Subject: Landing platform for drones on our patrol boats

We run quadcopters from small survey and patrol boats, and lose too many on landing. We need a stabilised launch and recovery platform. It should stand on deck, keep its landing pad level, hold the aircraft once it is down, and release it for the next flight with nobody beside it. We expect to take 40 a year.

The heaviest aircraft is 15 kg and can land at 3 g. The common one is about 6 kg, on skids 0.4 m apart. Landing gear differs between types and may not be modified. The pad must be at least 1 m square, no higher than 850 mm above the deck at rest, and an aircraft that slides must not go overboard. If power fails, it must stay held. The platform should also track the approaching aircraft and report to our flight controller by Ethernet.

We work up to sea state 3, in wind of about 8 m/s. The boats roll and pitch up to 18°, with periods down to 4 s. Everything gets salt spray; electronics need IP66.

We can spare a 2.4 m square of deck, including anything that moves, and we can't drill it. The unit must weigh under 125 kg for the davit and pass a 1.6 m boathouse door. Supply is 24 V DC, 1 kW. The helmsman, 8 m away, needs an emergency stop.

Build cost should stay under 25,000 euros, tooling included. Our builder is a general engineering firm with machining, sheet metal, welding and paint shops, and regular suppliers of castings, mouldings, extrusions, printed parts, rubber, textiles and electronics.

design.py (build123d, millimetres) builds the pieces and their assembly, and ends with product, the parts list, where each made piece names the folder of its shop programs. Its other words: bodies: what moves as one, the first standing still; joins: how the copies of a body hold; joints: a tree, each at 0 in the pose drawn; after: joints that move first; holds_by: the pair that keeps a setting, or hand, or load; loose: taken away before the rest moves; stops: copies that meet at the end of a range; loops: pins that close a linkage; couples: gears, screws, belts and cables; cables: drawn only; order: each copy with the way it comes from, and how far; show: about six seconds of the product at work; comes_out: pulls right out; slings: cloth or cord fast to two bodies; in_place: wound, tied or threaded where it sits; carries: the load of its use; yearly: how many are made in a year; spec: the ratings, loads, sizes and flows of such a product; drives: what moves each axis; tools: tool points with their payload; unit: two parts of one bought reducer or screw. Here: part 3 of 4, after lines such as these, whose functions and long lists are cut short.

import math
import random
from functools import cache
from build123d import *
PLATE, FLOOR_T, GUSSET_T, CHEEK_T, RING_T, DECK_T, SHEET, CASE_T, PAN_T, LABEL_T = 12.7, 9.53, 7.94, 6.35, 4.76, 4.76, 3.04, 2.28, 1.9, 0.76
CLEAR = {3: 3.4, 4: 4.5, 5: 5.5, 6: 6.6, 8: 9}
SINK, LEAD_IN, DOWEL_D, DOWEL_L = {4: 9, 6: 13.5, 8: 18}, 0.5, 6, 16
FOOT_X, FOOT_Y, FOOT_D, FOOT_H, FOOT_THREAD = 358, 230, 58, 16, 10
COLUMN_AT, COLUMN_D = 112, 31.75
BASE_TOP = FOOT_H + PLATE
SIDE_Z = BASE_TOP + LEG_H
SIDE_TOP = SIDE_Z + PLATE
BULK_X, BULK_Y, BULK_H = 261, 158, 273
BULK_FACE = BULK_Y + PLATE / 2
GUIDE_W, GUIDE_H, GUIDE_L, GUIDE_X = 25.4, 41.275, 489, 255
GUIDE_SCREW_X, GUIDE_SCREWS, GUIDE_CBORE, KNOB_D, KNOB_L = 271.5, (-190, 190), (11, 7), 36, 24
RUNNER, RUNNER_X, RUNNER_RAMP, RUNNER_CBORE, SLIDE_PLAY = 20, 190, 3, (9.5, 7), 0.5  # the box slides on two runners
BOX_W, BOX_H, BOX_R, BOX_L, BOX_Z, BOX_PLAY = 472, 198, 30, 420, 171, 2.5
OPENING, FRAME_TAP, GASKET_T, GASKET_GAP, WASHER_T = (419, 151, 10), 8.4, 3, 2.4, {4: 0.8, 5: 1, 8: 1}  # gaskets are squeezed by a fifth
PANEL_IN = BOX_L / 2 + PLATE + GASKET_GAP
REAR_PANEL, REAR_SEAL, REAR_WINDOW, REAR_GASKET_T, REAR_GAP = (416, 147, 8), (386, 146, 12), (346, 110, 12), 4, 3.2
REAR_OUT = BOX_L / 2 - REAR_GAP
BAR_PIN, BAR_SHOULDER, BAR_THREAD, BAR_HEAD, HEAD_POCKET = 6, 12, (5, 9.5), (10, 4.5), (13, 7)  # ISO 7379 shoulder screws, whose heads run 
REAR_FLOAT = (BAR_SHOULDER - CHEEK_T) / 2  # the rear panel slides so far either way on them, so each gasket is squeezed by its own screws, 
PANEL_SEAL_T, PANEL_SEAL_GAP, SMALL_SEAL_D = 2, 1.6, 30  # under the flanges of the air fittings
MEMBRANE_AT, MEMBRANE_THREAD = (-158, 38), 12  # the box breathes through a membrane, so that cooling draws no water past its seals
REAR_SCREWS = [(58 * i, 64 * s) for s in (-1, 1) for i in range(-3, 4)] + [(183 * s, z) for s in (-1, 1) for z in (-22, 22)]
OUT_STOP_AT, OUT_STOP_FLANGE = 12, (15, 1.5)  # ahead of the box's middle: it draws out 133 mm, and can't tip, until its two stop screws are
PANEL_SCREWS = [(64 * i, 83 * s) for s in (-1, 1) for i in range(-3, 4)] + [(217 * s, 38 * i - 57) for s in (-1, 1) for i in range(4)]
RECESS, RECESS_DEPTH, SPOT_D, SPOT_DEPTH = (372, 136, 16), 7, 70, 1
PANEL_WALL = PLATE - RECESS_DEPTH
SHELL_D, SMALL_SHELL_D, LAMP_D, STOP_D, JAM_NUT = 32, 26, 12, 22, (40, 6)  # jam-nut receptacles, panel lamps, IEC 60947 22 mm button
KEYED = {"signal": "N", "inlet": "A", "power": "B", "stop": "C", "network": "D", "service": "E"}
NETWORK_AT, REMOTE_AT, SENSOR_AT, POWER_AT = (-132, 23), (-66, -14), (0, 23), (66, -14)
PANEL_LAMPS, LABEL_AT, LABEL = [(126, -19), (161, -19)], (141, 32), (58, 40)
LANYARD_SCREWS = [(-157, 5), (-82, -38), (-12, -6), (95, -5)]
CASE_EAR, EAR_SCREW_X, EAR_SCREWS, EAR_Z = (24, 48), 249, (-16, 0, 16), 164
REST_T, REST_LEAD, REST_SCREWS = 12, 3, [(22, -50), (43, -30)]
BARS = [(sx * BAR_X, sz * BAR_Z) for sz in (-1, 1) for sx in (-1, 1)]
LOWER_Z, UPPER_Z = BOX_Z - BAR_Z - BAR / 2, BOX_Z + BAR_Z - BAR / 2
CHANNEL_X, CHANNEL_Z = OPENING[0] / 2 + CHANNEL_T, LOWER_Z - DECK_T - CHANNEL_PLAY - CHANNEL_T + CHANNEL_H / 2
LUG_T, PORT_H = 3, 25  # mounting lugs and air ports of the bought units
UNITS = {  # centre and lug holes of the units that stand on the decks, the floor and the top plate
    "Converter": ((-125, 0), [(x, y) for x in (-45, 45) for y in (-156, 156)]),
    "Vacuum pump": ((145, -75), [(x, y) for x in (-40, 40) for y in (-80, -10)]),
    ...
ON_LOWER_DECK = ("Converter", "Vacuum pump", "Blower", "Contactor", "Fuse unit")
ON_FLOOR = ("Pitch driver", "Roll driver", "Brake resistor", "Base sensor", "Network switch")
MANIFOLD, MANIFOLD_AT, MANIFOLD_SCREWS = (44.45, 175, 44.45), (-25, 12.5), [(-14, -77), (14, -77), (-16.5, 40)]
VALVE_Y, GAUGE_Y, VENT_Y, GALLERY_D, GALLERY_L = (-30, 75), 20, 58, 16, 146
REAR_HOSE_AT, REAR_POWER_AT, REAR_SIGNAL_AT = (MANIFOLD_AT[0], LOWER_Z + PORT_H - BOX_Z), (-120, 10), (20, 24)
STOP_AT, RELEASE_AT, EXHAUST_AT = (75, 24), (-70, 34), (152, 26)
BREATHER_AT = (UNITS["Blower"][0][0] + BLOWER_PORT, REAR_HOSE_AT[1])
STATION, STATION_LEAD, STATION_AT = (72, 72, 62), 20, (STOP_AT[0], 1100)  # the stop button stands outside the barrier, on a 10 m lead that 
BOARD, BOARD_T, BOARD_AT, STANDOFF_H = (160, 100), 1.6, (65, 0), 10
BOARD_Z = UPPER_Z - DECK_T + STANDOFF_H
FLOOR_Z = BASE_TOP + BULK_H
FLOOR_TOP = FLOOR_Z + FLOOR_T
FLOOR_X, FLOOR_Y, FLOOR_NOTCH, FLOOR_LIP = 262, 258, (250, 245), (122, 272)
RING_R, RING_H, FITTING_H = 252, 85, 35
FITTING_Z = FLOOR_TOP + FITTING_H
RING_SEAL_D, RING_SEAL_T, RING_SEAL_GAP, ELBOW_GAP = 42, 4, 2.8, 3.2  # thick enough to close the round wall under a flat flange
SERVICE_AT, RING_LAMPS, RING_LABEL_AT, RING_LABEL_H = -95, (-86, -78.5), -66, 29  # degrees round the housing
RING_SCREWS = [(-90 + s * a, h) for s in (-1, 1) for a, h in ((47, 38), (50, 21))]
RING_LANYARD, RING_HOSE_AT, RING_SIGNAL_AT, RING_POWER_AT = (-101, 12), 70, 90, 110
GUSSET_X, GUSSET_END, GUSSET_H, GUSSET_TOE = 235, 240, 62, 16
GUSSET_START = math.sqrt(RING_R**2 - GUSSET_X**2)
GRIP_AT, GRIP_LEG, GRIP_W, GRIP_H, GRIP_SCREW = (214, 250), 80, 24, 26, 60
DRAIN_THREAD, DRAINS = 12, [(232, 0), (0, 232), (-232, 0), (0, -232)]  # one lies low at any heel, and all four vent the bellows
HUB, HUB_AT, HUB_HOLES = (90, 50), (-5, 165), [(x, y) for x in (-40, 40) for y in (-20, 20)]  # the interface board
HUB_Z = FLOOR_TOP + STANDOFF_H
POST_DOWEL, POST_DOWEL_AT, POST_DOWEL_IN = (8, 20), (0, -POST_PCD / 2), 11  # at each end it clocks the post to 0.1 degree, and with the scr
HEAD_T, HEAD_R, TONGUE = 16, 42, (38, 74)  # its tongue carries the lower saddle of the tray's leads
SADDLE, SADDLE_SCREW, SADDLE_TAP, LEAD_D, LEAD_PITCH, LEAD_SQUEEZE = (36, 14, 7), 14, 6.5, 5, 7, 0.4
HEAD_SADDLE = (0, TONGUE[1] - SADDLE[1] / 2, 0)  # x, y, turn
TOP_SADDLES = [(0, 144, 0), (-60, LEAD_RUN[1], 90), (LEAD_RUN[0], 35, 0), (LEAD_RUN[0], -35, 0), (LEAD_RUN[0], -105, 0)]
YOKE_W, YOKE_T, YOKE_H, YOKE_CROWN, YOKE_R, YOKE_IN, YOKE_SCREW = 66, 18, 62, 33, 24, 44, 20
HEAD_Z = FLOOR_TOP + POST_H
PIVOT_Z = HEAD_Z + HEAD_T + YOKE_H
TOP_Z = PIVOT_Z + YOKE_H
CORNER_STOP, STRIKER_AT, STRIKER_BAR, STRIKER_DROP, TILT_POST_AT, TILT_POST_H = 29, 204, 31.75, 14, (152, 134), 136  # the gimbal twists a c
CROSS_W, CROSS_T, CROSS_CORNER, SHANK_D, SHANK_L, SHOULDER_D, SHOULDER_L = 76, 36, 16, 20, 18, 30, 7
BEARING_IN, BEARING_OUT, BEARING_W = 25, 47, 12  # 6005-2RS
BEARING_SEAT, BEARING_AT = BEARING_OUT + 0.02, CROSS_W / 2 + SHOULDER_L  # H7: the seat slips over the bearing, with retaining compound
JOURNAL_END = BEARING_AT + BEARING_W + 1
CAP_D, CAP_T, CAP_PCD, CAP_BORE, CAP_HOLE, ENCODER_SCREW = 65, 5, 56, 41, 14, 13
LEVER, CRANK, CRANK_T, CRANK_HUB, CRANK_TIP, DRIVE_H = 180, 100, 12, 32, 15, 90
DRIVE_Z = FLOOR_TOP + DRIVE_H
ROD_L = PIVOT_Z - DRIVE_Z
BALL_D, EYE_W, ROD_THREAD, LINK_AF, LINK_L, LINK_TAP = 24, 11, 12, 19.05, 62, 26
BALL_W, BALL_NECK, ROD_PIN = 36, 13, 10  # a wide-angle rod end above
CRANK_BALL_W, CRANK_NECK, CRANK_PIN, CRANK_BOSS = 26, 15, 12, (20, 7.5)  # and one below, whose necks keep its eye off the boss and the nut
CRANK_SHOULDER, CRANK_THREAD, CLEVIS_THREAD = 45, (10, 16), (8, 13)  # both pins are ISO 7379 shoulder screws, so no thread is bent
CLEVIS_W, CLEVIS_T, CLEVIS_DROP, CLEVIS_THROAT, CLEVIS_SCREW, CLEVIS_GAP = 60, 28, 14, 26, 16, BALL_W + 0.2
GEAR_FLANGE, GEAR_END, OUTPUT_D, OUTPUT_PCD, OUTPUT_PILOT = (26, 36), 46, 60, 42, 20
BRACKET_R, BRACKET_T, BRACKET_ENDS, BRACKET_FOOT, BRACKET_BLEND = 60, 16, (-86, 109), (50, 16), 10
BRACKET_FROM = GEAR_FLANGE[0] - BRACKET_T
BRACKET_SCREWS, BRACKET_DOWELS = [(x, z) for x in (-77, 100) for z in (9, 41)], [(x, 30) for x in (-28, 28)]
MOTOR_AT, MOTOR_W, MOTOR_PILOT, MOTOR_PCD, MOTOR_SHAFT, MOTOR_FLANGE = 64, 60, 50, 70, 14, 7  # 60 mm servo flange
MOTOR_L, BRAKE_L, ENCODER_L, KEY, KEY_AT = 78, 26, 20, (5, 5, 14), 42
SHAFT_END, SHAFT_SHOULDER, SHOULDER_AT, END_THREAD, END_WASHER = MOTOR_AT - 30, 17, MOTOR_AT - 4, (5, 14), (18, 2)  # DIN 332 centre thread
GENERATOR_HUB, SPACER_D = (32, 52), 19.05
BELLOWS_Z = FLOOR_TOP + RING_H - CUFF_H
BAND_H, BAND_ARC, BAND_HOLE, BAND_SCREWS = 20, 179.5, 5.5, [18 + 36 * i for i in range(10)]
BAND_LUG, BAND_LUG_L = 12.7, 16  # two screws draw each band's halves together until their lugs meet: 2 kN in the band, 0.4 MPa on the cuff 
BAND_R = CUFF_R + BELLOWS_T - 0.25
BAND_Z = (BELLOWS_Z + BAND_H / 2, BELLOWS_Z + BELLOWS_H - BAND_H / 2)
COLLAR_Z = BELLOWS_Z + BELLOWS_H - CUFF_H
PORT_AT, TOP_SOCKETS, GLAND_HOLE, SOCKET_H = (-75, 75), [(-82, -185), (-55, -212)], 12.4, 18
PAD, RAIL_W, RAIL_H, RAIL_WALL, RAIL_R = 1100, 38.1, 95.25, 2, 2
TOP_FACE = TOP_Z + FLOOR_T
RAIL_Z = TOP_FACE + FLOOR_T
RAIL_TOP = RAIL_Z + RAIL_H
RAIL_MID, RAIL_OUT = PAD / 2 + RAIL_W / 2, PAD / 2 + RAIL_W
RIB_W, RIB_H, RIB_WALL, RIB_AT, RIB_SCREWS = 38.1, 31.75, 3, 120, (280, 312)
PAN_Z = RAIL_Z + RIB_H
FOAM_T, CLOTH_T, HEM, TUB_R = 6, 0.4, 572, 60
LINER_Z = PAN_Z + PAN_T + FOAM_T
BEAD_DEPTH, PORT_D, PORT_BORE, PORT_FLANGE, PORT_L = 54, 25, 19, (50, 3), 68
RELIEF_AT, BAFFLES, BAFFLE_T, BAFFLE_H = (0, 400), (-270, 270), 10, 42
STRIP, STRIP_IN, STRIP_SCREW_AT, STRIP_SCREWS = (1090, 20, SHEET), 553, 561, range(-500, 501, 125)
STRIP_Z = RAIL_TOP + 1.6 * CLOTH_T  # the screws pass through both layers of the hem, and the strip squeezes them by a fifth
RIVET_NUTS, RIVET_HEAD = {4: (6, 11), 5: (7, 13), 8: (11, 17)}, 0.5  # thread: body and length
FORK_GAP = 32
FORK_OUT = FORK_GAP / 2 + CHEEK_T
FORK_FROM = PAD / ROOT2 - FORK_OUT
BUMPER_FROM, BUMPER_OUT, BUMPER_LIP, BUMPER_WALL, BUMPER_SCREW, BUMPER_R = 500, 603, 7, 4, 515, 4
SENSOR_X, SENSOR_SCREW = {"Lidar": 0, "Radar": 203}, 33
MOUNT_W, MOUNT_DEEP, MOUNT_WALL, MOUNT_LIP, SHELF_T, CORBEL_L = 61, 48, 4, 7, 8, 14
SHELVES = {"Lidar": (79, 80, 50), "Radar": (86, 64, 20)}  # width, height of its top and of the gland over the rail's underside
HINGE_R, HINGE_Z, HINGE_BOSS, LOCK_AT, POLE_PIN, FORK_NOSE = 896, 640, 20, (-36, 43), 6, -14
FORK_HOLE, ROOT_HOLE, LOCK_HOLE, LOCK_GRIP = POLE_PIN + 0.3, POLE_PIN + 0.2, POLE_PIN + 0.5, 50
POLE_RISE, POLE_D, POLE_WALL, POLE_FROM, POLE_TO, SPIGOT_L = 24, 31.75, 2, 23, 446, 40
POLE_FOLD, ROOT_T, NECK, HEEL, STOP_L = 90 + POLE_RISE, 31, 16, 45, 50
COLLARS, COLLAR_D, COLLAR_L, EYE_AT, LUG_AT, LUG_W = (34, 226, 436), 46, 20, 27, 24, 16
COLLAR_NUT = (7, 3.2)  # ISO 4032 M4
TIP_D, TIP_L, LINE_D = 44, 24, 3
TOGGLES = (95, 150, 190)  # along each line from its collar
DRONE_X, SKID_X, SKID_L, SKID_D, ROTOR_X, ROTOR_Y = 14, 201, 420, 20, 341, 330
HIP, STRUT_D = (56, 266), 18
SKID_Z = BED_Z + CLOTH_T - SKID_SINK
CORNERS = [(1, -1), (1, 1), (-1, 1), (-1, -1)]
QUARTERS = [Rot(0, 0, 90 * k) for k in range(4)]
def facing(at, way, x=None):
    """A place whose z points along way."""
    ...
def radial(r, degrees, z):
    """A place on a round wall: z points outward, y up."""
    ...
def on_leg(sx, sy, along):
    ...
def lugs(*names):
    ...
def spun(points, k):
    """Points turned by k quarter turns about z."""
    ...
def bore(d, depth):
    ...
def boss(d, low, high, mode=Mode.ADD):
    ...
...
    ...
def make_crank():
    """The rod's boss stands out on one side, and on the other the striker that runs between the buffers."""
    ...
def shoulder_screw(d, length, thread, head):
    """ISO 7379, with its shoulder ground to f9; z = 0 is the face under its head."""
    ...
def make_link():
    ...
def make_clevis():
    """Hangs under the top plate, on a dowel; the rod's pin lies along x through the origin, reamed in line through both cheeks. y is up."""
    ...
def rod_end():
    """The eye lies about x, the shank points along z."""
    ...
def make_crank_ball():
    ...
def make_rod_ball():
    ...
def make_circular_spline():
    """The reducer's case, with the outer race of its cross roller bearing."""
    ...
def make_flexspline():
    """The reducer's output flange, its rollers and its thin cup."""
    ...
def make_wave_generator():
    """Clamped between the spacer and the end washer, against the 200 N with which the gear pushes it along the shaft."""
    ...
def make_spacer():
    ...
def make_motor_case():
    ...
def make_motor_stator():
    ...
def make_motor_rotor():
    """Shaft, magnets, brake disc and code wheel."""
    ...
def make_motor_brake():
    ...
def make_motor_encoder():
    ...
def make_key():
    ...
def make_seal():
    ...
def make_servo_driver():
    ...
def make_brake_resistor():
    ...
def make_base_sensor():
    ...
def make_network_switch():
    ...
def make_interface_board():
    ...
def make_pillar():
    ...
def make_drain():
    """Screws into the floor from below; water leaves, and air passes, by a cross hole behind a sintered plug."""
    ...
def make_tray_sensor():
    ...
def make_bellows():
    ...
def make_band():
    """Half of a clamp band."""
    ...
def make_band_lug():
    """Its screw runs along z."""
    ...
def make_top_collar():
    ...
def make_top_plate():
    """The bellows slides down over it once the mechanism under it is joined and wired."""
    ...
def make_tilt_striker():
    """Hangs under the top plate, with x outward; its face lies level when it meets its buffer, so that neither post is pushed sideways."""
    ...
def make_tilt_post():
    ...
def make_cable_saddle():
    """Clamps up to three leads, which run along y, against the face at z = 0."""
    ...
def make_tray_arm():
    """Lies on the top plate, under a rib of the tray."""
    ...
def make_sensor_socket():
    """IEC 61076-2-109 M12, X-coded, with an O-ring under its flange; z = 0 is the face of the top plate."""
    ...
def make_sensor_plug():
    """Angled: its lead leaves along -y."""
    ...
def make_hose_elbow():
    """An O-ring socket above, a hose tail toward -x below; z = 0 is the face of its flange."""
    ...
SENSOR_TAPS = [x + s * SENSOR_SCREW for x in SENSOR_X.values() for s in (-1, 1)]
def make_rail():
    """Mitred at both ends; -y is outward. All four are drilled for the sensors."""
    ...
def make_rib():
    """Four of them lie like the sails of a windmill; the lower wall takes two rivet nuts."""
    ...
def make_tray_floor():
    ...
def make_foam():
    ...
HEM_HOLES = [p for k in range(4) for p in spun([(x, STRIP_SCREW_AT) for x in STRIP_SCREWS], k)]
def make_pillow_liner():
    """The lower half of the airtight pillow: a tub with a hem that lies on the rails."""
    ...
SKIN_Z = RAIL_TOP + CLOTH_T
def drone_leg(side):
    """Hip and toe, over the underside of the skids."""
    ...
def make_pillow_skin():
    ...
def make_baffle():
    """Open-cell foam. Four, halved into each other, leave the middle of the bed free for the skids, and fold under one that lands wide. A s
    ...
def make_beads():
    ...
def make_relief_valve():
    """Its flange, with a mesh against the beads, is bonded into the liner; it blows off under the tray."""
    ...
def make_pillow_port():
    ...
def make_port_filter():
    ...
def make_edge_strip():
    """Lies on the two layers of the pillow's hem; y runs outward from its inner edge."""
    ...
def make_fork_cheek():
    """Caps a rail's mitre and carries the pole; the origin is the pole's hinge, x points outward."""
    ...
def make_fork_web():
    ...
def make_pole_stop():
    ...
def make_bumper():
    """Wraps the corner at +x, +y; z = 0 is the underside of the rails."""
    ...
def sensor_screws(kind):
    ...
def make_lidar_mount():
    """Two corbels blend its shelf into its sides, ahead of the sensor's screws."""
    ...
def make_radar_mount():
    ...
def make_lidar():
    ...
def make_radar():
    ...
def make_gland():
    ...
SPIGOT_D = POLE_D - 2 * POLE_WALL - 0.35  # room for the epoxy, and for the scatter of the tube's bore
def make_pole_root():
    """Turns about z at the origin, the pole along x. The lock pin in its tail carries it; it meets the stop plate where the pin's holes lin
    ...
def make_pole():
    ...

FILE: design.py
def make_collar():
    """A slit clamp about z with an eye on each side; -y is down."""
    with BuildPart() as part:
        with BuildSketch():
            Circle(COLLAR_D / 2)
            with Locations((-COLLAR_NUT[1] / 2, -LUG_AT + 4.5)):
                RectangleRounded(LUG_W + COLLAR_NUT[1], 20, 3)
            with Locations((0, COLLAR_D / 2 - 2)):
                RectangleRounded(LUG_W, 10, 4)
            holes(POLE_D + 0.05, [(0, 0)])
            Rectangle(2, COLLAR_D, align=(Align.CENTER, Align.MAX), mode=Mode.SUBTRACT)
        extrude(amount=COLLAR_L / 2, both=True)
        for s in (-1, 1):
            strut(14, (s * EYE_AT, -3, 0), (s * EYE_AT, 3, 0))
            with Locations(facing((s * EYE_AT, 3, 0), (0, 1, 0))):
                bore(LINE_D + 1, 6)
        with Locations(facing((LUG_W / 2, -LUG_AT, 0), (1, 0, 0))):
            boss(8, 0, 10, Mode.SUBTRACT)
            bore(CLEAR[4], LUG_W)
        with BuildSketch(Plane((-LUG_W / 2, -LUG_AT, 0), x_dir=(0, 0, 1), z_dir=(-1, 0, 0))):
            RegularPolygon(COLLAR_NUT[0] / 2 + 0.15, 6, major_radius=False)
        extrude(amount=10, mode=Mode.SUBTRACT)
    return part.part


def make_pole_cap():
    with BuildPart() as part:
        with BuildSketch(Plane.XZ):
            with Locations((0, TIP_L - TIP_D / 2)):
                Circle(TIP_D / 2)
            Rectangle(TIP_D, TIP_D, align=Align.MIN, mode=Mode.INTERSECT)
        revolve(axis=Axis.Z)
        boss(SPIGOT_D - 0.15, -20, 0)
        boss(SPIGOT_D - 6, -20, 10, Mode.SUBTRACT)
    return part.part


def make_lock_pin():
    """A ball lock pin; z = 0 is the face under its head."""
    with BuildPart() as part:
        lathe([(0, -LOCK_GRIP - 5), (2, -LOCK_GRIP - 5), (POLE_PIN / 2, -LOCK_GRIP - 4), (POLE_PIN / 2, 0), (6, 0), (6, 10), (8, 12), (8, 15), (3, 15), (3, 18), (0, 18)])
    return part.part


def make_toggle():
    """A cord lock that tensions a line, which runs along z."""
    with BuildPart() as part:
        strut(13, (0, -11, 0), (0, 9, 0))
        strut(9, (0, 9, 0), (0, 16, 0))
        boss(9, -10, 10)
        boss(LINE_D, -10, 10, Mode.SUBTRACT)
    return part.part


def make_drone():
    with BuildPart() as part:
        for half, y0, y1 in (([(38, 321), (42, 388), (26, 431)], -190, 170), ([(90, 323), (90, 375), (66, 407)], -110, 120), ([(70, 249), (78, 257), (78, 325)], -170, 60)):
            with BuildSketch(Plane.XZ.offset(-y1)):
                outline(mirrored(half))
            extrude(amount=y1 - y0)
        block((-18, 18), (-196, -190), (338, 375))
        block((-12, 12), (-182, -170), (299, 323))
        block((-2, 2), (-170, -164), (249, 299), Mode.SUBTRACT)
        for s in (-1, 1):
            hip, toe = drone_leg(s)
            strut(SKID_D, (s * SKID_X, -SKID_L / 2, SKID_D / 2), (s * SKID_X, SKID_L / 2, SKID_D / 2))
            strut(STRUT_D, hip, toe)
            strut(28, hip, hip + (toe - hip) * 0.24)
            strut(14, hip + (toe - hip) * 0.2, hip + (toe - hip) * 0.2 + Vector(s * 26, 0, 15))
        for (sx, sy), blade in zip(CORNERS, (-77, 58, 52, 70)):
            shoulder, motor = Vector(sx * 70, sy * 80, 355), Vector(sx * ROTOR_X, sy * ROTOR_Y, 353)
            strut(25, shoulder, motor)
            strut(34, shoulder + (motor - shoulder) * 0.25, shoulder + (motor - shoulder) * 0.42)
            with Locations((motor.X, motor.Y)):
                boss(68, 337, 371)
                boss(44, 331, 337)
                boss(64, 307, 331)
                boss(26, 289, 307)
                boss(23 if sy < 0 else 18, 371, 433)
            with BuildSketch(Plane((motor.X, motor.Y, 291))):
                outline(mirrored([(15, -9), (70, -24), (150, -20), (285, -4), (285, 4), (150, 16), (70, 18), (15, 9)]))
            add(extrude(amount=5, mode=Mode.PRIVATE).rotate(Axis(motor, (0, 0, 1)), blade))
    return part.part


# ---------------------------------------------------------------- standard parts

HEADS = {"ISO4762": {3: (5.5, 3), 4: (7, 4), 5: (8.5, 5), 6: (10, 6), 8: (13, 8), 10: (16, 10)}, "ISO7380": {3: (5.7, 1.65), 4: (7.6, 2.2), 5: (9.5, 2.75), 6: (10.5, 3.3)}, "ISO10642": {4: (8.96, 2.48), 6: (13.4, 3.7), 8: (17.9, 4.95)}}
SCREWS = {
    "Stand screw": ("ISO10642", 6, 25), "Rest screw": ("ISO7380", 5, 20), "Guide screw": ("ISO4762", 6, 45), "Ear screw": ("ISO7380", 5, 16),
    "Panel screw": ("ISO4762", 4, 16), "Bracket screw": ("ISO4762", 8, 25), "Cage screw": ("ISO4762", 5, 20), "Deck screw": ("ISO10642", 4, 16),
    "Unit screw": ("ISO4762", 4, 8), "Manifold screw": ("ISO4762", 4, 50), "Board screw": ("ISO4762", 3, 6), "Lanyard screw": ("ISO7380", 3, 5),
    "Clip screw": ("ISO7380", 4, 10), "Grip screw": ("ISO4762", 5, 25), "Floor screw": ("ISO4762", 8, 25), "Head screw": ("ISO4762", 8, 25),
    "Yoke screw": ("ISO4762", 8, 30), "Top screw": ("ISO4762", 8, 25), "Cap screw": ("ISO4762", 4, 12), "Encoder screw": ("ISO4762", 3, 16),
    "Gear screw": ("ISO4762", 5, 50), "Motor screw": ("ISO4762", 5, 16), "Crank screw": ("ISO4762", 8, 25), "End screw": ("ISO4762", 5, 16),
    "Runner screw": ("ISO4762", 5, 25), "Strap screw": ("ISO7380", 5, 10), "Stop screw": ("ISO4762", 8, 12), "Rear screw": ("ISO4762", 4, 20),
    "Saddle screw": ("ISO4762", 3, 12), "Plate screw": ("ISO7380", 3, 5), "Lug screw": ("ISO4762", 5, 40), "Arm screw": ("ISO10642", 8, 20),
    "Band screw": ("ISO7380", 4, 10), "Tray screw": ("ISO4762", 8, 25), "Strip screw": ("ISO7380", 4, 12),
    "Mount screw": ("ISO7380", 5, 16), "Sensor screw": ("ISO4762", 3, 12), "Hinge screw": ("ISO7380", 6, 55), "Collar screw": ("ISO4762", 4, 20),
}


@cache
def screw(name):
    standard, d, length = SCREWS[name]
    (head, high), r = HEADS[standard][d], d / 2
    shape, top = {"ISO4762": ([(r, 0), (head / 2, 0), (head / 2, 0.9 * high), (0.45 * head, high)], high),
                  "ISO7380": ([(r, 0), (head / 2, 0), (head / 2, 0.15 * high), (0.42 * head, 0.6 * high), (0.28 * head, high)], high),
                  "ISO10642": ([(r, -high), (head / 2, 0)], 0)}[standard]
    with BuildPart() as part:
        lathe([(0, -length), (r - 0.4, -length), (r, 0.4 - length), *shape, (0, top)])
        with BuildSketch(Plane.XY.offset(top)):
            RegularPolygon(d * (0.4 if standard == "ISO4762" else 0.32), 6, major_radius=False)
        extrude(amount=-0.55 * high, mode=Mode.SUBTRACT)
    return part.part


def nut(d, across, high):
    with BuildPart() as part:
        hexagon(across, 0, high)
        boss(d, 0, high, Mode.SUBTRACT)
    return part.part


def lock_nut(d, across, flats, high):
    with BuildPart() as part:
        hexagon(across, 0, flats)
        lathe([(0, flats), (0.47 * across, flats), (0.4 * across, high), (0, high)])
        boss(d, 0, high, Mode.SUBTRACT)
    return part.part


def rivet_nut(thread):
    d, length = RIVET_NUTS[thread]
    with BuildPart() as part:
        lathe([(thread / 2, 0), (d / 2 + RIVET_HEAD, 0), (d / 2, RIVET_HEAD), (d / 2, length), (thread / 2, length)])
    return part.part


def make_closed_rivet_nut():
    """z = 0 is the face under its flange."""
    d, length = RIVET_NUTS[8]
    with BuildPart() as part:
        boss(d, -length, 0)
        boss(OUT_STOP_FLANGE[0], 0, OUT_STOP_FLANGE[1])
        boss(8, 3 - length, OUT_STOP_FLANGE[1], Mode.SUBTRACT)
    return part.part


def pin(d, length):
    with BuildPart() as part:
        boss(d, 0, length)
        chamfer(part.edges().filter_by(GeomType.CIRCLE), 0.04 * length)
    return part.part


def make_cable_clip():
    """A screw-on saddle inside the housing; z = 0 is the inside of the wall."""
    with BuildPart() as part:
        boss(9, -6, 0)
        boss(4, -6, 0, Mode.SUBTRACT)
    return part.part


# ---------------------------------------------------------------- where the copies stand

OVER, UPRIGHT = Rot(180, 0, 0), Rot(90, 0, 0)
BOX = Pos(0, 0, BOX_Z) * UPRIGHT  # z toward the front, y up
FRONT, SPOTS = BOX * Pos(0, 0, PANEL_IN), BOX * Pos(0, 0, PANEL_IN + PANEL_WALL - SPOT_DEPTH)
DRIVES = [QUARTERS[k] * facing((OUTPUT_AT, LEVER - CRANK, DRIVE_Z), (1, 0, 0), (0, 1, 0)) for k in DRIVE_TURNS]
RODS = [QUARTERS[k] * Pos(0, LEVER, DRIVE_Z) for k in DRIVE_TURNS]
CLEVISES = [Pos(rod.position) * Pos(0, 0, ROD_L) * Rot(0, 0, 180) for rod in RODS]  # both pins lie along x, so that no ball leans over 25 degrees
ARMS = [radial(0, 90 * k, PIVOT_Z) * Rot(0, 0, 180 * (k % 2)) for k in range(4)]  # 1 and 3 carry pitch, 2 and 4 roll
CAPS = [arm * Pos(0, 0, YOKE_IN + YOKE_T) for arm in ARMS]
ENCODED = (2, 1)
HINGES = [Rot(0, 0, 90 * k - 45) * Pos(HINGE_R, 0, HINGE_Z) * UPRIGHT for k in range(4)]
FORKS = [hinge * (OVER if k % 2 else Pos()) for k, hinge in enumerate(HINGES)]  # z toward the front or the back
POLES = [hinge * Rot(0, 0, POLE_RISE) * Rot(0, 90, 0) for hinge in HINGES]
MOUNTS = {kind: Pos(x, -RAIL_OUT, RAIL_Z) for kind, x in SENSOR_X.items()}
GLANDS = [MOUNTS[kind] * facing((0, -MOUNT_DEEP, SHELVES[kind][2]), (0, -1, 0)) for kind in MOUNTS]
CLAMPS = [pole * Pos(0, 0, z) * Rot(0, 180 * (k % 2 == 0), 0) for k, pole in enumerate(POLES) for z in COLLARS]
MOUNT_SCREWS = [(x, -RAIL_MID) for x in SENSOR_TAPS] + [p for k in range(4) for p in spun([(BUMPER_SCREW, RAIL_MID), (RAIL_MID, BUMPER_SCREW)], k)]
RING_FITTINGS = (*RING_SHELLS, RING_HOSE_AT)


def behind(at):
    return BOX * Pos(*at, -REAR_OUT) * Rot(0, 180, 0)


def sealed(at):
    return behind(at) * Pos(0, 0, PANEL_SEAL_GAP)


def seal_under(at):
    return behind(at) * Pos(0, 0, (PANEL_SEAL_GAP - PANEL_SEAL_T) / 2)


def before(at):
    return behind(at) * Pos(0, 0, -CHEEK_T) * OVER


def on_ring(degrees, z=FITTING_Z):
    return radial(RING_R, degrees, z)


def on_seal(degrees):
    return on_ring(degrees) * Pos(0, 0, RING_SEAL_GAP)


def inside_ring(half_width):
    return math.sqrt((RING_R - RING_T) ** 2 - half_width**2)


def point(place, x=0, y=0, z=0):
    return (place * Pos(x, y, z)).position


def way(place, x=0, y=0, z=1):
    return point(place, x, y, z) - place.position


def line(k, along):
    """The ends of the barrier line from pole k to the next, and its direction."""
    a, b = point(POLES[k], EYE_AT, 0, along), point(POLES[(k + 1) % 4], -EYE_AT, 0, along)
    run = (b - a).normalized()
    return a + run * 7, b - run * 7, run


def standing(points, z, turn=Pos()):
    return [Pos(x, y, z) * turn for x, y in points]


BIG_SHELLS = [SPOTS * Pos(*at) for at in (NETWORK_AT, SENSOR_AT, POWER_AT)] + [on_seal(SERVICE_AT)]
LINKED = [behind(REAR_SIGNAL_AT), behind(REAR_POWER_AT), on_seal(RING_SIGNAL_AT), on_seal(RING_POWER_AT), behind(STOP_AT)]
LAMPS = [(FRONT * Pos(*at, PANEL_WALL), on_ring(a)) for at, a in zip(PANEL_LAMPS, RING_LAMPS)]
UNIT_Z = dict.fromkeys(ON_LOWER_DECK, LOWER_Z) | {"Computer": UPPER_Z} | dict.fromkeys(ON_FLOOR, FLOOR_TOP)
ELBOW = Pos(*PORT_AT, TOP_Z - ELBOW_GAP)
SADDLES = [Pos(x, y, z) * Rot(0, 0, turn) * OVER for z, saddles in ((HEAD_Z, [HEAD_SADDLE]), (TOP_Z, TOP_SADDLES)) for x, y, turn in saddles]
CAGE_SEATS = [FRONT * Pos(*at, PLATE - BAR_CBORE[1]) for at in BARS]
REAR_SEATS = [behind(at) * Pos(0, 0, REAR_GAP + FLOOR_T) for at in REAR_SCREWS]
CLIP_SEATS = [on_ring(a, FLOOR_TOP + h) for a, h in RING_SCREWS]
OUT_STOPS = [facing((s * BOX_W / 2, -OUT_STOP_AT, BOX_Z), (s, 0, 0)) for s in (-1, 1)]
LUG_X = BAND_R + SHEET + BAND_LUG / 2
BAND_JOINTS = [facing((s * LUG_X, 0, z), (0, 1, 0), (1, 0, 0)) for z in BAND_Z for s in (-1, 1)]

PLACES = {
    # stand
    "Base plate": [Pos(0, 0, FOOT_H)],
    "Foot": standing(FEET, 0),
    "Leg": [facing((*on_leg(sx, sy, 0), BASE_TOP), (-sy, sx, 0), (-sx, -sy, 0)) * Pos(0, 0, -PLATE / 2) for sx, sy in CORNERS],
    "Column": standing([on_leg(*corner, COLUMN_AT) for corner in CORNERS], BASE_TOP),
    "Bulkhead": [Pos(0, s * BULK_Y + PLATE / 2, BASE_TOP) * UPRIGHT for s in (-1, 1)],
    "Side plate": [q * Pos(0, 0, SIDE_Z) for q in QUARTERS[::2]],
    "Stand screw": standing(BASE_SCREWS, FOOT_H, OVER) + standing(SIDE_SCREWS + spun(SIDE_SCREWS, 2), SIDE_TOP),
    "Eye bolt": [Pos(x, y, SIDE_TOP) * Rot(0, 0, turn) for (x, y), turn in zip(FEET, (0, 45, -45, 0))],
    "Box rest": [facing((sx * BOX_CORNER[0], sy * (BULK_FACE + REST_T / 2), BOX_CORNER[1]), (0, -sx, 0), (sx, 0, 0)) * Pos(0, 0, -REST_T / 2) for sy in (-1, 1) for sx in (-1, 1)],
    "Rest screw": [facing((sx * (BOX_CORNER[0] + x), sy * (BULK_FACE + REST_T), BOX_CORNER[1] + z), (0, sy, 0)) for sy in (-1, 1) for sx in (-1, 1) for x, z in REST_SCREWS],
    "Runner": [Pos(s * RUNNER_X, 0, RUNNER_Z) * QUARTERS[1] for s in (-1, 1)],
    "Runner screw": standing([(sx * RUNNER_X, sy * BULK_Y) for sx, sy in CORNERS], RUNNER_Z + RUNNER - RUNNER_CBORE[1]),
    "Strap screw": standing([STRAP_TAP], BASE_TOP),
    "Guide rail": [q * Pos(GUIDE_X, 0, SIDE_TOP) for q in QUARTERS[::2]],
    "Guide screw": standing([(s * GUIDE_SCREW_X, y) for s in (-1, 1) for y in GUIDE_SCREWS], SIDE_TOP + GUIDE_H - GUIDE_CBORE[1]),
    "Knob": [facing((sx * GUIDE_SCREW_X, sy * FLOOR_NOTCH[1], SIDE_TOP + KNOB_H), (0, sy, 0), (1, 0, 0)) for sy in (-1, 1) for sx in (-1, 1)],
    # electronics box
    "Case": [BOX],
    "Case frame": [BOX * Pos(0, 0, BOX_L / 2)],
    "Rear wall": [BOX * Pos(0, 0, -BOX_L / 2 - FLOOR_T)],
    "Left channel": [Pos(-CHANNEL_X, 0, CHANNEL_Z)],
    "Right channel": [Pos(CHANNEL_X, 0, CHANNEL_Z)],
    "Closed rivet nut": OUT_STOPS,
    "Stop screw": [at * Pos(0, 0, OUT_STOP_FLANGE[1]) for at in OUT_STOPS],
    "Gasket": [FRONT * Pos(0, 0, -(GASKET_GAP + GASKET_T) / 2)],
    "Rear gasket": [BOX * Pos(0, 0, -REAR_OUT - (REAR_GAP + REAR_GASKET_T) / 2)],
    "Case ear": [Pos(0, -BULK_FACE, EAR_Z) * UPRIGHT * q * Pos(BOX_W / 2, 0, 0) for q in QUARTERS[::2]],
    "Ear screw": [Pos(s * EAR_SCREW_X, -BULK_FACE - CHEEK_T, EAR_Z + z) * UPRIGHT for s in (-1, 1) for z in EAR_SCREWS],
    "Front panel": [FRONT],
    "Rear panel": [BOX * Pos(0, 0, -REAR_OUT)],
    "Bar screw": [behind(at) * Pos(0, 0, REAR_FLOAT) for at in BARS],
    "Small sealing washer": REAR_SEATS + CLIP_SEATS,
    "Rear screw": [seat * Pos(0, 0, WASHER_T[4]) for seat in REAR_SEATS],
    "Panel screw": [FRONT * Pos(*at, PLATE - PANEL_CBORE[1]) for at in PANEL_SCREWS],
    "Sealing washer": CAGE_SEATS,
    "Cage screw": [seat * Pos(0, 0, WASHER_T[5]) for seat in CAGE_SEATS],
    "Data plate": [FRONT * Pos(*LABEL_AT, PANEL_WALL)],
    "Plate screw": [FRONT * Pos(*at, PANEL_WALL + LABEL_T) for at in LABEL_TAPS] + [radial(RING_R + LABEL_T, a, FLOOR_TOP + h) for a, h in RING_LABEL_TAPS],
    "Network connector": BIG_SHELLS[:2],
    "Inlet connector": [BIG_SHELLS[2]],
    "Service connector": [BIG_SHELLS[3]],
    "Connector cap": BIG_SHELLS,
    **dict.fromkeys(("Connector", "Plug"), [LINKED[0], LINKED[2]]),
    **dict.fromkeys(("Power connector", "Power plug"), [LINKED[1], LINKED[3]]),
    **dict.fromkeys(("Stop connector", "Stop plug"), [LINKED[4]]),
    "Small connector": [SPOTS * Pos(*REMOTE_AT)],
    "Small cap": [SPOTS * Pos(*REMOTE_AT)],
    "Small jam nut": [FRONT * Pos(*REMOTE_AT) * OVER],
    "Jam nut": [FRONT * Pos(*at) * OVER for at in (NETWORK_AT, SENSOR_AT, POWER_AT)] + [before(at) for at in (REAR_SIGNAL_AT, REAR_POWER_AT, REAR_HOSE_AT)]
    + [radial(inside_ring(JAM_NUT[0] / 2), a, FITTING_Z) * Rot(180, 0, 90) for a in RING_FITTINGS] + [Pos(*PORT_AT, TOP_FACE), before(BREATHER_AT), before(STOP_AT)],
    "Panel seal": [seal_under(at) for at in (BREATHER_AT, REAR_HOSE_AT)],
    "Small panel seal": [seal_under(at) for at in (EXHAUST_AT, RELEASE_AT)],
    "Breather": [sealed(BREATHER_AT)],
    "Silencer": [sealed(EXHAUST_AT)],
    "Water trap": [sealed(REAR_HOSE_AT)],
    "Membrane vent": [behind(MEMBRANE_AT)],
    "Hose union": [on_seal(RING_HOSE_AT)],
    "Power lamp": LAMPS[0],
    "Fault lamp": LAMPS[1],
    "Lanyard screw": [SPOTS * Pos(*at) for at in LANYARD_SCREWS] + [on_ring(RING_LANYARD[0], FLOOR_TOP + RING_LANYARD[1])],
    "Stop box": [Pos(*STATION_AT)],
    "Stop button": [Pos(*STATION_AT, STATION[2])],
    "Station gland": [Pos(*STATION_AT) * facing((0, -STATION[1] / 2, STATION_LEAD), (0, -1, 0))],
    "Release valve": [sealed(RELEASE_AT)],
    "Ring nut": [before(at) for at in (EXHAUST_AT, RELEASE_AT)],
    "Cage bar": [Pos(x, 0, BOX_Z + z) for x, z in BARS],
    "Lower deck": [Pos(0, 0, LOWER_Z - DECK_T)],
    "Upper deck": [Pos(0, 0, UPPER_Z - DECK_T)],
    "Deck screw": standing(LOWER_SINKS, LOWER_Z - DECK_T, OVER) + standing(UPPER_SINKS, UPPER_Z - DECK_T, OVER),
    **{name: [Pos(*UNITS[name][0], z)] for name, z in UNIT_Z.items() if "driver" not in name},
    "Unit screw": [at for name, z in UNIT_Z.items() for at in standing(lugs(name), z + LUG_T)] + standing(lugs("Tray sensor"), TOP_Z - LUG_T, OVER),
    "Manifold": [Pos(*MANIFOLD_AT, LOWER_Z)],
    "Manifold screw": standing(MANIFOLD_TAPS, LOWER_Z + MANIFOLD[2]),
    "Valve": [facing((MANIFOLD_AT[0] + MANIFOLD[0] / 2, y, LOWER_Z + PORT_H), (1, 0, 0), (0, 1, 0)) for y in VALVE_Y],
    "Hose tail": [facing((MANIFOLD_AT[0], MANIFOLD_AT[1] + MANIFOLD[1] / 2, LOWER_Z + PORT_H), (0, 1, 0))],
    "Pressure sensor": [Pos(MANIFOLD_AT[0], GAUGE_Y, LOWER_Z + MANIFOLD[2])],
    "Vent elbow": [Pos(MANIFOLD_AT[0], VENT_Y, LOWER_Z + MANIFOLD[2])],
    "Standoff": standing(STANDOFFS, UPPER_Z - DECK_T),
    "Control board": [Pos(*BOARD_AT, BOARD_Z)],
    "Board screw": standing(STANDOFFS, BOARD_Z + BOARD_T) + standing(PILLARS, HUB_Z + BOARD_T),
    # levelling unit
    "Floor plate": [Pos(0, 0, FLOOR_Z)],
    "Housing": [Pos(0, 0, FLOOR_TOP)],
    "Housing plate": [Pos(0, 0, FLOOR_TOP + RING_LABEL_H - LABEL[1] / 2) * Rot(0, 0, RING_LABEL_AT)],
    "Ring seal": [on_seal(a) * Pos(0, 0, -RING_SEAL_T) for a in RING_FITTINGS] + [ELBOW * Pos(0, 0, (ELBOW_GAP - RING_SEAL_T) / 2)],
    "Drain": standing(DRAINS, FLOOR_Z, OVER),
    "Gusset": [facing((sx * (GUSSET_X + GUSSET_T / 2), sy * GUSSET_START, FLOOR_TOP), (sy, 0, 0), (0, sy, 0)) * Pos(0, 0, -GUSSET_T / 2) for sx, sy in CORNERS],
    "Grip": [Pos(sx * GRIP_AT[0], sy * GRIP_AT[1], FLOOR_TOP) * Rot(0, 0, 90 * k - 90) for k, (sx, sy) in enumerate(CORNERS)],
    "Grip screw": standing(GRIP_SCREWS, FLOOR_TOP + 16),
    "Clip screw": [seat * Pos(0, 0, WASHER_T[4]) for seat in CLIP_SEATS],
    "Cable clip": [radial(inside_ring(4.5), a, FLOOR_TOP + h) for a, h in RING_SCREWS],
    "Servo driver": [Pos(*UNITS[name][0], FLOOR_TOP) for name in ON_FLOOR[:2]],
    "Pillar": standing(PILLARS, FLOOR_TOP),
    "Interface board": [Pos(*HUB_AT, HUB_Z)],
    "Post": [Pos(0, 0, FLOOR_TOP)],
    "Post head": [Pos(0, 0, HEAD_Z)],
    "Head screw": standing(POST_SCREWS, HEAD_Z + HEAD_T - HEAD_CBORE[1]),
    "Post dowel": standing([POST_DOWEL_AT], FLOOR_TOP + POST_DOWEL_IN - POST_DOWEL[1]) + standing([POST_DOWEL_AT], HEAD_Z - POST_DOWEL_IN),
    "Floor screw": standing(POST_SCREWS + TILT_POSTS, FLOOR_Z, OVER),
    "Tilt post": standing(TILT_POSTS, FLOOR_TOP),
    "Tilt striker": [q * Rot(0, 0, -45) * Pos(STRIKER_AT, 0, TOP_Z) for q in QUARTERS],
    "Cable saddle": SADDLES,
    "Saddle screw": [at * Pos(s * SADDLE_SCREW, 0, SADDLE[2]) for at in SADDLES for s in (-1, 1)],
    "Bracket screw": standing(under_drives(BRACKET_SCREWS), FLOOR_TOP + BRACKET_FOOT[1]),
    "Dowel": standing(under_drives(BRACKET_DOWELS), FLOOR_TOP - DOWEL_L / 2) + standing(YOKE_DOWELS, HEAD_Z + HEAD_T - DOWEL_L / 2) + standing(TOP_DOWELS, TOP_Z - DOWEL_L / 2),
    "Yoke screw": standing(YOKE_SCREWS, HEAD_Z, OVER),
    "Cross": [Pos(0, 0, PIVOT_Z)],
    "Journal": [arm * Pos(0, 0, CROSS_W / 2) for arm in ARMS],
    "Bearing inner ring": [arm * Pos(0, 0, BEARING_AT) for arm in ARMS],
    "Bearing outer ring": [arm * Pos(0, 0, BEARING_AT) for arm in ARMS],
    "Yoke cheek": [arm * Pos(0, 0, YOKE_IN) for arm in ARMS],
    "Bearing cap": CAPS,
    "Cap screw": [cap * Pos(*at, CAP_T) for cap in CAPS for at in CAP_SCREWS],
    "Encoder magnet": [ARMS[k] * Pos(0, 0, JOURNAL_END - MAGNET_SEAT[1]) for k in ENCODED],
    "Pivot encoder": [CAPS[k] * Pos(0, 0, CAP_T) for k in ENCODED],
    "Encoder screw": [CAPS[k] * Pos(*at, CAP_T + 11) for k in ENCODED for at in ENCODER_SCREWS],
    "Drive bracket": [drive * Pos(0, 0, BRACKET_FROM) for drive in DRIVES],
    "Buffer": [drive * Pos(0, 0, BRACKET_FROM) * seat for drive in DRIVES for seat in SEATS] + standing(TILT_POSTS, FLOOR_TOP + TILT_POST_H),
    **dict.fromkeys(("Circular spline", "Flexspline", "Wave generator", "Motor case", "Motor stator", "Motor rotor", "Motor brake", "Motor encoder"), DRIVES),
    "Motor adapter": [drive * Pos(0, 0, GEAR_FLANGE[1]) for drive in DRIVES],
    "Gear seal": [drive * Pos(0, 0, GEAR_FLANGE[1] + SEAL_SEAT[1] / 2) for drive in DRIVES],
    "Gear screw": [drive * Pos(*at, MOTOR_AT) for drive in DRIVES for at in GEAR_SCREWS],
    "Motor screw": [drive * Pos(*at, MOTOR_AT + MOTOR_FLANGE) for drive in DRIVES for at in MOTOR_SCREWS],
    "Key": [drive * Pos(MOTOR_SHAFT / 2 - 3 + KEY[0] / 2, 0, KEY_AT) for drive in DRIVES],
    "Spacer": [drive * Pos(0, 0, GENERATOR_HUB[1]) for drive in DRIVES],
    "End washer": [drive * Pos(0, 0, GENERATOR_HUB[0]) * OVER for drive in DRIVES],
    "End screw": [drive * Pos(0, 0, GENERATOR_HUB[0] - END_WASHER[1]) * OVER for drive in DRIVES],
    "Crank": [drive * Pos(0, 0, -CRANK_T) for drive in DRIVES],
    "Crank screw": [drive * Pos(*at, -CRANK_T) * OVER for drive in DRIVES for at in OUTPUT_SCREWS],
    "Crank pin": [drive * Pos(CRANK, 0, 0) for drive in DRIVES],
    "Crank nut": [rod * facing((-CRANK_BALL_W / 2, 0, 0), (-1, 0, 0)) for rod in RODS],
    "Crank rod end": RODS,
    "Crank ball": [rod * Rot(0, 90, 0) for rod in RODS],
    "Rod end": [top * OVER for top in CLEVISES],
    "Rod ball": [top * Rot(0, 90, 0) for top in CLEVISES],
    "Link": [rod * Pos(0, 0, (ROD_L - LINK_L) / 2) * Rot(0, 0, 30) for rod in RODS],
    "Link nut": [rod * Pos(0, 0, z) for rod in RODS for z in ((ROD_L - LINK_L) / 2 - 6, (ROD_L + LINK_L) / 2)],
    "Clevis": [top * UPRIGHT for top in CLEVISES],
    "Clevis pin": [top * facing((-CLEVIS_W / 2, 0, 0), (-1, 0, 0)) for top in CLEVISES],
    "Clevis nut": [top * facing((CLEVIS_W / 2, 0, 0), (1, 0, 0)) for top in CLEVISES],
    "Bellows": [Pos(0, 0, BELLOWS_Z)],
    "Band": [q * Pos(0, 0, z - BAND_H / 2) for z in BAND_Z for q in QUARTERS[::2]],
    "Band screw": [radial(BAND_R + SHEET, a, z) for z in BAND_Z for a in BAND_SCREWS],
    "Band lug": [q * facing((s * LUG_X, 0, z), (0, 1, 0), (1, 0, 0)) for z in BAND_Z for q in QUARTERS[::2] for s in (-1, 1)],
    "Lug screw": [joint * Pos(0, 0, BAND_LUG_L) for joint in BAND_JOINTS],
    "Lug nut": [joint * Pos(0, 0, -BAND_LUG_L) * OVER for joint in BAND_JOINTS],
    "Top collar": [Pos(0, 0, COLLAR_Z)],
    "Top plate": [Pos(0, 0, TOP_Z)],
    "Bonded washer": standing(TOP_SCREWS, TOP_FACE),
    "Top screw": standing(TOP_SCREWS, TOP_FACE + WASHER_T[8]),
    "Tray arm": [q * Pos(RIB_AT, 0, TOP_FACE) for q in QUARTERS],
    "Arm screw": standing(ARM_TAPS, RAIL_Z),
    "Sensor socket": standing(TOP_SOCKETS, TOP_FACE),
    "Sensor plug": standing(TOP_SOCKETS, TOP_FACE),
    "Tray sensor": [Pos(*UNITS["Tray sensor"][0], TOP_Z) * OVER],
    "Hose elbow": [ELBOW],
    # landing tray
    "Rail": [q * Pos(0, -RAIL_MID, RAIL_Z + RAIL_H / 2) for q in QUARTERS],
    "Rib": [q * Pos(RIB_AT, 0, RAIL_Z + RIB_H / 2) for q in QUARTERS],
    "Tray floor": [Pos(0, 0, PAN_Z)],
    "Tray screw": standing(TRAY_SCREWS, TOP_FACE, OVER),
    "Rib rivet nut": standing(TRAY_SCREWS, RAIL_Z),
    "Fork cheek": [hinge * Pos(0, 0, z) for hinge in HINGES for z in (FORK_GAP / 2, -FORK_OUT)],
    "Fork web": [hinge * Pos(FORK_FROM - HINGE_R, RAIL_Z + RAIL_H / 2 - HINGE_Z, 0) * Rot(0, 90, 0) for hinge in HINGES],
    "Pole stop": [hinge * Pos(-NECK - STOP_L / 2, -HINGE_BOSS, 0) * Rot(-90, 0, 0) for hinge in HINGES],
    "Foam": [Pos(0, 0, PAN_Z + PAN_T)],
    "Pillow liner": [Pos(0, 0, LINER_Z)],
    "Pillow port": [Pos(*PORT_AT, LINER_Z + CLOTH_T)],
    "Port filter": [Pos(*PORT_AT, LINER_Z + CLOTH_T + PORT_FLANGE[1])],
    "Relief valve": [Pos(*RELIEF_AT, LINER_Z + CLOTH_T)],
    "Baffle": [q * Pos(0, y, LINER_Z + CLOTH_T + BAFFLE_H / 2) * Rot(turn, 0, 0) * Pos(0, 0, -BAFFLE_T / 2) for q, turn in zip(QUARTERS, (90, -90)) for y in BAFFLES],
    "Beads": [Pos(0, 0, LINER_Z + CLOTH_T)],
    "Pillow skin": [Pos(0, 0, SKIN_Z)],
    "Edge strip": [q * Pos(0, STRIP_IN, STRIP_Z) for q in QUARTERS],
    "Strip screw": standing(HEM_HOLES, STRIP_Z + STRIP[2]),
    "Bumper": [q * Pos(0, 0, RAIL_Z) for q in QUARTERS],
    "Mount screw": standing(MOUNT_SCREWS[:4], RAIL_Z - MOUNT_LIP, OVER) + standing(MOUNT_SCREWS[4:], RAIL_Z - BUMPER_LIP, OVER),
    "Strip rivet nut": standing(HEM_HOLES, RAIL_TOP, OVER),
    "Mount rivet nut": standing(MOUNT_SCREWS, RAIL_Z),
    **{f"{kind} mount": [at] for kind, at in MOUNTS.items()},
    **{kind: [at * Pos(0, 0, SHELVES[kind][1])] for kind, at in MOUNTS.items()},
    "Sensor screw": [at * Pos(x, y, SHELVES[kind][1] - SHELF_T) * OVER for kind, at in MOUNTS.items() for x, y in sensor_screws(kind)],
    "Gland": GLANDS,
    "Gland nut": [at * Pos(0, 0, -2 * MOUNT_WALL) * OVER for at in GLANDS] + standing(TOP_SOCKETS, TOP_Z, OVER),
    # barrier
    "Pole root": [hinge * Rot(0, 0, POLE_RISE) for hinge in HINGES],
    "Pole": [pole * Pos(0, 0, POLE_FROM) for pole in POLES],
    "Pole cap": [pole * Pos(0, 0, POLE_TO) for pole in POLES],
    "Collar": CLAMPS,
    "Collar screw": [at * facing((LUG_W / 2, -LUG_AT, 0), (1, 0, 0)) for at in CLAMPS],
    "Collar nut": [at * facing((-LUG_W / 2, -LUG_AT, 0), (-1, 0, 0), (0, 0, 1)) for at in CLAMPS],
    "Hinge screw": [fork * Pos(0, 0, FORK_OUT) for fork in FORKS],
    "Hinge nut": [fork * Pos(0, 0, -FORK_OUT) * OVER for fork in FORKS],
    "Lock pin": [hinge * Pos(*LOCK_AT) * (Pos() if k % 2 else OVER) * Pos(0, 0, FORK_OUT) for k, hinge in enumerate(HINGES)],
    "Toggle": [facing(line(k, z)[0] + line(k, z)[2] * far, line(k, z)[2], line(k, z)[2].cross(Vector(0, 0, -1))) for k in range(4) for z, far in zip(COLLARS, TOGGLES)],
    "Drone": [Pos(DRONE_X, 0, SKID_Z)],
}


def placed(name, piece=None):
    piece = piece or screw(name)
    return [at * piece for at in PLACES[name]]


if __name__ == "__main__":
    assembly = Compound(children=[
        *placed("Base plate", make_base_plate()),  # Base plate
        *placed("Foot", make_foot()),  # Foot
        *placed("Leg", make_leg()),  # Leg
        *placed("Column", make_column()),  # Column
        *placed("Bulkhead", make_bulkhead()),  # Bulkhead
        *placed("Side plate", make_side_plate()),  # Side plate
        *placed("Stand screw"),  # Stand screw
        *placed("Eye bolt", make_eye_bolt()),  # Eye bolt
        *placed("Box rest", make_box_rest()),  # Box rest
        *placed("Rest screw"),  # Rest screw
        *placed("Runner", make_runner()),  # Runner
        *placed("Runner screw"),  # Runner screw
        *placed("Strap screw"),  # Strap screw
        *placed("Guide rail", make_guide_rail()),  # Guide rail
        *placed("Guide screw"),  # Guide screw
        *placed("Knob", make_knob()),  # Knob
        *placed("Case", make_case()),  # Case
        *placed("Case frame", make_case_frame()),  # Case frame
        *placed("Rear wall", make_rear_wall()),  # Rear wall
        *placed("Left channel", make_left_channel()),  # Left channel
        *placed("Right channel", make_right_channel()),  # Right channel
        *placed("Closed rivet nut", make_closed_rivet_nut()),  # Closed rivet nut
        *placed("Stop screw"),  # Stop screw
        *placed("Gasket", make_gasket()),  # Gasket
        *placed("Rear gasket", make_rear_gasket()),  # Rear gasket
        *placed("Case ear", make_case_ear()),  # Case ear
        *placed("Ear screw"),  # Ear screw
        *placed("Front panel", make_front_panel()),  # Front panel
        *placed("Rear panel", make_rear_panel()),  # Rear panel
        *placed("Bar screw", shoulder_screw(BAR_PIN, BAR_SHOULDER, BAR_THREAD, BAR_HEAD)),  # Bar screw
        *placed("Small sealing washer", sleeve(4.3, 9, WASHER_T[4])),  # Small sealing washer
        *placed("Rear screw"),  # Rear screw
        *placed("Panel screw"),  # Panel screw
        *placed("Sealing washer", sleeve(5.3, 10, WASHER_T[5])),  # Sealing washer
        *placed("Cage screw"),  # Cage screw
        *placed("Data plate", make_data_plate()),  # Data plate
        *placed("Plate screw"),  # Plate screw
        *placed("Connector", receptacle(SHELL_D, KEYED["signal"])),  # Connector
        *placed("Power connector", receptacle(SHELL_D, KEYED["power"])),  # Power connector
        *placed("Stop connector", receptacle(SHELL_D, KEYED["stop"])),  # Stop connector
        *placed("Inlet connector", receptacle(SHELL_D, KEYED["inlet"])),  # Inlet connector
        *placed("Network connector", receptacle(SHELL_D, KEYED["network"])),  # Network connector
        *placed("Service connector", receptacle(SHELL_D, KEYED["service"])),  # Service connector
        *placed("Connector cap", dust_cap(SHELL_D)),  # Connector cap
        *placed("Plug", cable_plug(KEYED["signal"])),  # Plug
        *placed("Power plug", cable_plug(KEYED["power"])),  # Power plug
        *placed("Stop plug", cable_plug(KEYED["stop"])),  # Stop plug
        *placed("Small connector", receptacle(SMALL_SHELL_D, "N")),  # Small connector
        *placed("Small cap", dust_cap(SMALL_SHELL_D)),  # Small cap
        *placed("Small jam nut", nut(SMALL_SHELL_D, 32, JAM_NUT[1])),  # Small jam nut
        *placed("Jam nut", nut(SHELL_D, *JAM_NUT)),  # Jam nut
        *placed("Panel seal", make_panel_seal()),  # Panel seal
        *placed("Small panel seal", make_small_panel_seal()),  # Small panel seal
        *placed("Membrane vent", make_membrane_vent()),  # Membrane vent
        *placed("Breather", make_breather()),  # Breather
        *placed("Silencer", make_silencer()),  # Silencer
        *placed("Hose union", make_hose_union()),  # Hose union
        *placed("Power lamp", make_lamp()),  # Power lamp
        *placed("Fault lamp", make_lamp()),  # Fault lamp
        *placed("Lanyard screw"),  # Lanyard screw
        *placed("Stop box", make_stop_box()),  # Stop box
        *placed("Stop button", make_stop_button()),  # Stop button

        *placed("Station gland", make_station_gland()),  # Station gland
        *placed("Release valve", make_release_valve()),  # Release valve
        *placed("Ring nut", nut(STOP_D, 28, JAM_NUT[1])),  # Ring nut
        *placed("Cage bar", make_cage_bar()),  # Cage bar
        *placed("Lower deck", make_lower_deck()),  # Lower deck
        *placed("Upper deck", make_upper_deck()),  # Upper deck
        *placed("Deck screw"),  # Deck screw
        *placed("Converter", make_converter()),  # Converter
        *placed("Vacuum pump", make_vacuum_pump()),  # Vacuum pump
        *placed("Blower", make_blower()),  # Blower
        *placed("Contactor", make_contactor()),  # Contactor
        *placed("Fuse unit", make_fuse_unit()),  # Fuse unit
        *placed("Computer", make_computer()),  # Computer
        *placed("Brake resistor", make_brake_resistor()),  # Brake resistor
        *placed("Base sensor", make_base_sensor()),  # Base sensor
        *placed("Network switch", make_network_switch()),  # Network switch
        *placed("Unit screw"),  # Unit screw
        *placed("Manifold", make_manifold()),  # Manifold
        *placed("Manifold screw"),  # Manifold screw
        *placed("Valve", make_valve()),  # Valve
        *placed("Hose tail", make_hose_tail()),  # Hose tail
        *placed("Water trap", make_water_trap()),  # Water trap
        *placed("Pressure sensor", make_pressure_sensor()),  # Pressure sensor
        *placed("Vent elbow", make_vent_elbow()),  # Vent elbow
        *placed("Standoff", sleeve(3, 4.2, STANDOFF_H)),  # Standoff
        *placed("Control board", make_control_board()),  # Control board
        *placed("Board screw"),  # Board screw
        *placed("Floor plate", make_floor_plate()),  # Floor plate
        *placed("Housing", make_housing()),  # Housing
        *placed("Housing plate", make_housing_plate()),  # Housing plate
        *placed("Ring seal", make_ring_seal()),  # Ring seal
        *placed("Drain", make_drain()),  # Drain
        *placed("Gusset", make_gusset()),  # Gusset
        *placed("Grip", make_grip()),  # Grip
        *placed("Grip screw"),  # Grip screw
        *placed("Clip screw"),  # Clip screw
        *placed("Cable clip", make_cable_clip()),  # Cable clip
        *placed("Servo driver", make_servo_driver()),  # Servo driver
        *placed("Pillar", make_pillar()),  # Pillar
        *placed("Interface board", make_interface_board()),  # Interface board
        *placed("Post", make_post()),  # Post
        *placed("Post head", make_post_head()),  # Post head
        *placed("Head screw"),  # Head screw
        *placed("Post dowel", pin(*POST_DOWEL)),  # Post dowel
        *placed("Floor screw"),  # Floor screw
        *placed("Tilt post", make_tilt_post()),  # Tilt post
        *placed("Tilt striker", make_tilt_striker()),  # Tilt striker
        *placed("Cable saddle", make_cable_saddle()),  # Cable saddle
        *placed("Saddle screw"),  # Saddle screw
        *placed("Bracket screw"),  # Bracket screw
        *placed("Dowel", pin(DOWEL_D, DOWEL_L)),  # Dowel
        *placed("Yoke screw"),  # Yoke screw
        *placed("Cross", make_cross()),  # Cross
        *placed("Journal", make_journal()),  # Journal
        *placed("Bearing inner ring", sleeve(BEARING_IN, 32, BEARING_W)),  # Bearing inner ring
        *placed("Bearing outer ring", sleeve(32.2, BEARING_OUT, BEARING_W)),  # Bearing outer ring
        *placed("Yoke cheek", make_yoke_cheek()),  # Yoke cheek
        *placed("Buffer", make_buffer()),  # Buffer
        *placed("Bearing cap", make_bearing_cap()),  # Bearing cap
        *placed("Cap screw"),  # Cap screw
        *placed("Encoder magnet", pin(6, 3)),  # Encoder magnet
        *placed("Pivot encoder", make_pivot_encoder()),  # Pivot encoder
        *placed("Encoder screw"),  # Encoder screw
        *placed("Drive bracket", make_drive_bracket()),  # Drive bracket
        *placed("Circular spline", make_circular_spline()),  # Circular spline
        *placed("Flexspline", make_flexspline()),  # Flexspline
        *placed("Wave generator", make_wave_generator()),  # Wave generator
        *placed("Motor case", make_motor_case()),  # Motor case
        *placed("Motor stator", make_motor_stator()),  # Motor stator
        *placed("Motor rotor", make_motor_rotor()),  # Motor rotor
        *placed("Motor brake", make_motor_brake()),  # Motor brake
        *placed("Motor encoder", make_motor_encoder()),  # Motor encoder
        *placed("Motor adapter", make_motor_adapter()),  # Motor adapter
        *placed("Gear seal", make_seal()),  # Gear seal
        *placed("Gear screw"),  # Gear screw
        *placed("Motor screw"),  # Motor screw
        *placed("Key", make_key()),  # Key
        *placed("Spacer", make_spacer()),  # Spacer
        *placed("End washer", sleeve(CLEAR[5], *END_WASHER)),  # End washer
        *placed("End screw"),  # End screw
        *placed("Crank", make_crank()),  # Crank
        *placed("Crank screw"),  # Crank screw
        *placed("Crank pin", shoulder_screw(CRANK_PIN, CRANK_SHOULDER, CRANK_THREAD, (18, 9))),  # Crank pin
        *placed("Crank nut", lock_nut(10, 16, 8.4, 11.4)),  # Crank nut
        *placed("Crank rod end", rod_end()),  # Crank rod end
        *placed("Crank ball", make_crank_ball()),  # Crank ball
        *placed("Rod end", rod_end()),  # Rod end
        *placed("Rod ball", make_rod_ball()),  # Rod ball
        *placed("Link", make_link()),  # Link
        *placed("Link nut", nut(ROD_THREAD, 18, 6)),  # Link nut
        *placed("Clevis", make_clevis()),  # Clevis
        *placed("Clevis pin", shoulder_screw(ROD_PIN, CLEVIS_W, CLEVIS_THREAD, (16, 7))),  # Clevis pin
        *placed("Clevis nut", lock_nut(8, 13, 6.8, 9.2)),  # Clevis nut
        *placed("Bellows", make_bellows()),  # Bellows
        *placed("Band", make_band()),  # Band
        *placed("Band screw"),  # Band screw
        *placed("Band lug", make_band_lug()),  # Band lug
        *placed("Lug screw"),  # Lug screw
        *placed("Lug nut", lock_nut(5, 8, 4.7, 6.2)),  # Lug nut
        *placed("Top collar", make_top_collar()),  # Top collar
        *placed("Top plate", make_top_plate()),  # Top plate
        *placed("Bonded washer", sleeve(8.7, 14, WASHER_T[8])),  # Bonded washer
        *placed("Top screw"),  # Top screw
        *placed("Tray arm", make_tray_arm()),  # Tray arm
        *placed("Arm screw"),  # Arm screw
        *placed("Sensor socket", make_sensor_socket()),  # Sensor socket
        *placed("Sensor plug", make_sensor_plug()),  # Sensor plug
        *placed("Tray sensor", make_tray_sensor()),  # Tray sensor
        *placed("Hose elbow", make_hose_elbow()),  # Hose elbow
        *placed("Rail", make_rail()),  # Rail
        *placed("Rib", make_rib()),  # Rib
        *placed("Tray floor", make_tray_floor()),  # Tray floor
        *placed("Tray screw"),  # Tray screw
        *placed("Rib rivet nut", rivet_nut(8)),  # Rib rivet nut
        *placed("Fork cheek", make_fork_cheek()),  # Fork cheek
        *placed("Fork web", make_fork_web()),  # Fork web
        *placed("Pole stop", make_pole_stop()),  # Pole stop
        *placed("Foam", make_foam()),  # Foam
        *placed("Pillow liner", make_pillow_liner()),  # Pillow liner
        *placed("Pillow port", make_pillow_port()),  # Pillow port
        *placed("Port filter", make_port_filter()),  # Port filter
        *placed("Relief valve", make_relief_valve()),  # Relief valve
        *placed("Baffle", make_baffle()),  # Baffle
        *placed("Beads", make_beads()),  # Beads
        *placed("Pillow skin", make_pillow_skin()),  # Pillow skin
        *placed("Edge strip", make_edge_strip()),  # Edge strip
        *placed("Strip screw"),  # Strip screw
        *placed("Bumper", make_bumper()),  # Bumper
        *placed("Mount screw"),  # Mount screw
        *placed("Strip rivet nut", rivet_nut(4)),  # Strip rivet nut
        *placed("Mount rivet nut", rivet_nut(5)),  # Mount rivet nut
        *placed("Lidar mount", make_lidar_mount()),  # Lidar mount
        *placed("Radar mount", make_radar_mount()),  # Radar mount
        *placed("Lidar", make_lidar()),  # Lidar
        *placed("Radar", make_radar()),  # Radar
        *placed("Sensor screw"),  # Sensor screw
        *placed("Gland", make_gland()),  # Gland
        *placed("Gland nut", nut(12, 15, 3)),  # Gland nut
        *placed("Pole root", make_pole_root()),  # Pole root
        *placed("Pole", make_pole()),  # Pole
        *placed("Pole cap", make_pole_cap()),  # Pole cap
        *placed("Collar", make_collar()),  # Collar
        *placed("Collar screw"),  # Collar screw
        *placed("Collar nut", nut(4, *COLLAR_NUT)),  # Collar nut
        *placed("Hinge screw"),  # Hinge screw
        *placed("Hinge nut", lock_nut(POLE_PIN, 10, 5.2, 7)),  # Hinge nut
        *placed("Lock pin", make_lock_pin()),  # Lock pin
        *placed("Toggle", make_toggle()),  # Toggle
        *placed("Drone", make_drone()),  # Drone
    ])


# ---------------------------------------------------------------- names of copies


def some(name, *numbers):
    return [f"{name}-{n}" for n in numbers]


def every(*names):
    return [f"{name}-{n + 1}" for name in names for n in range(len(PLACES[name]))]
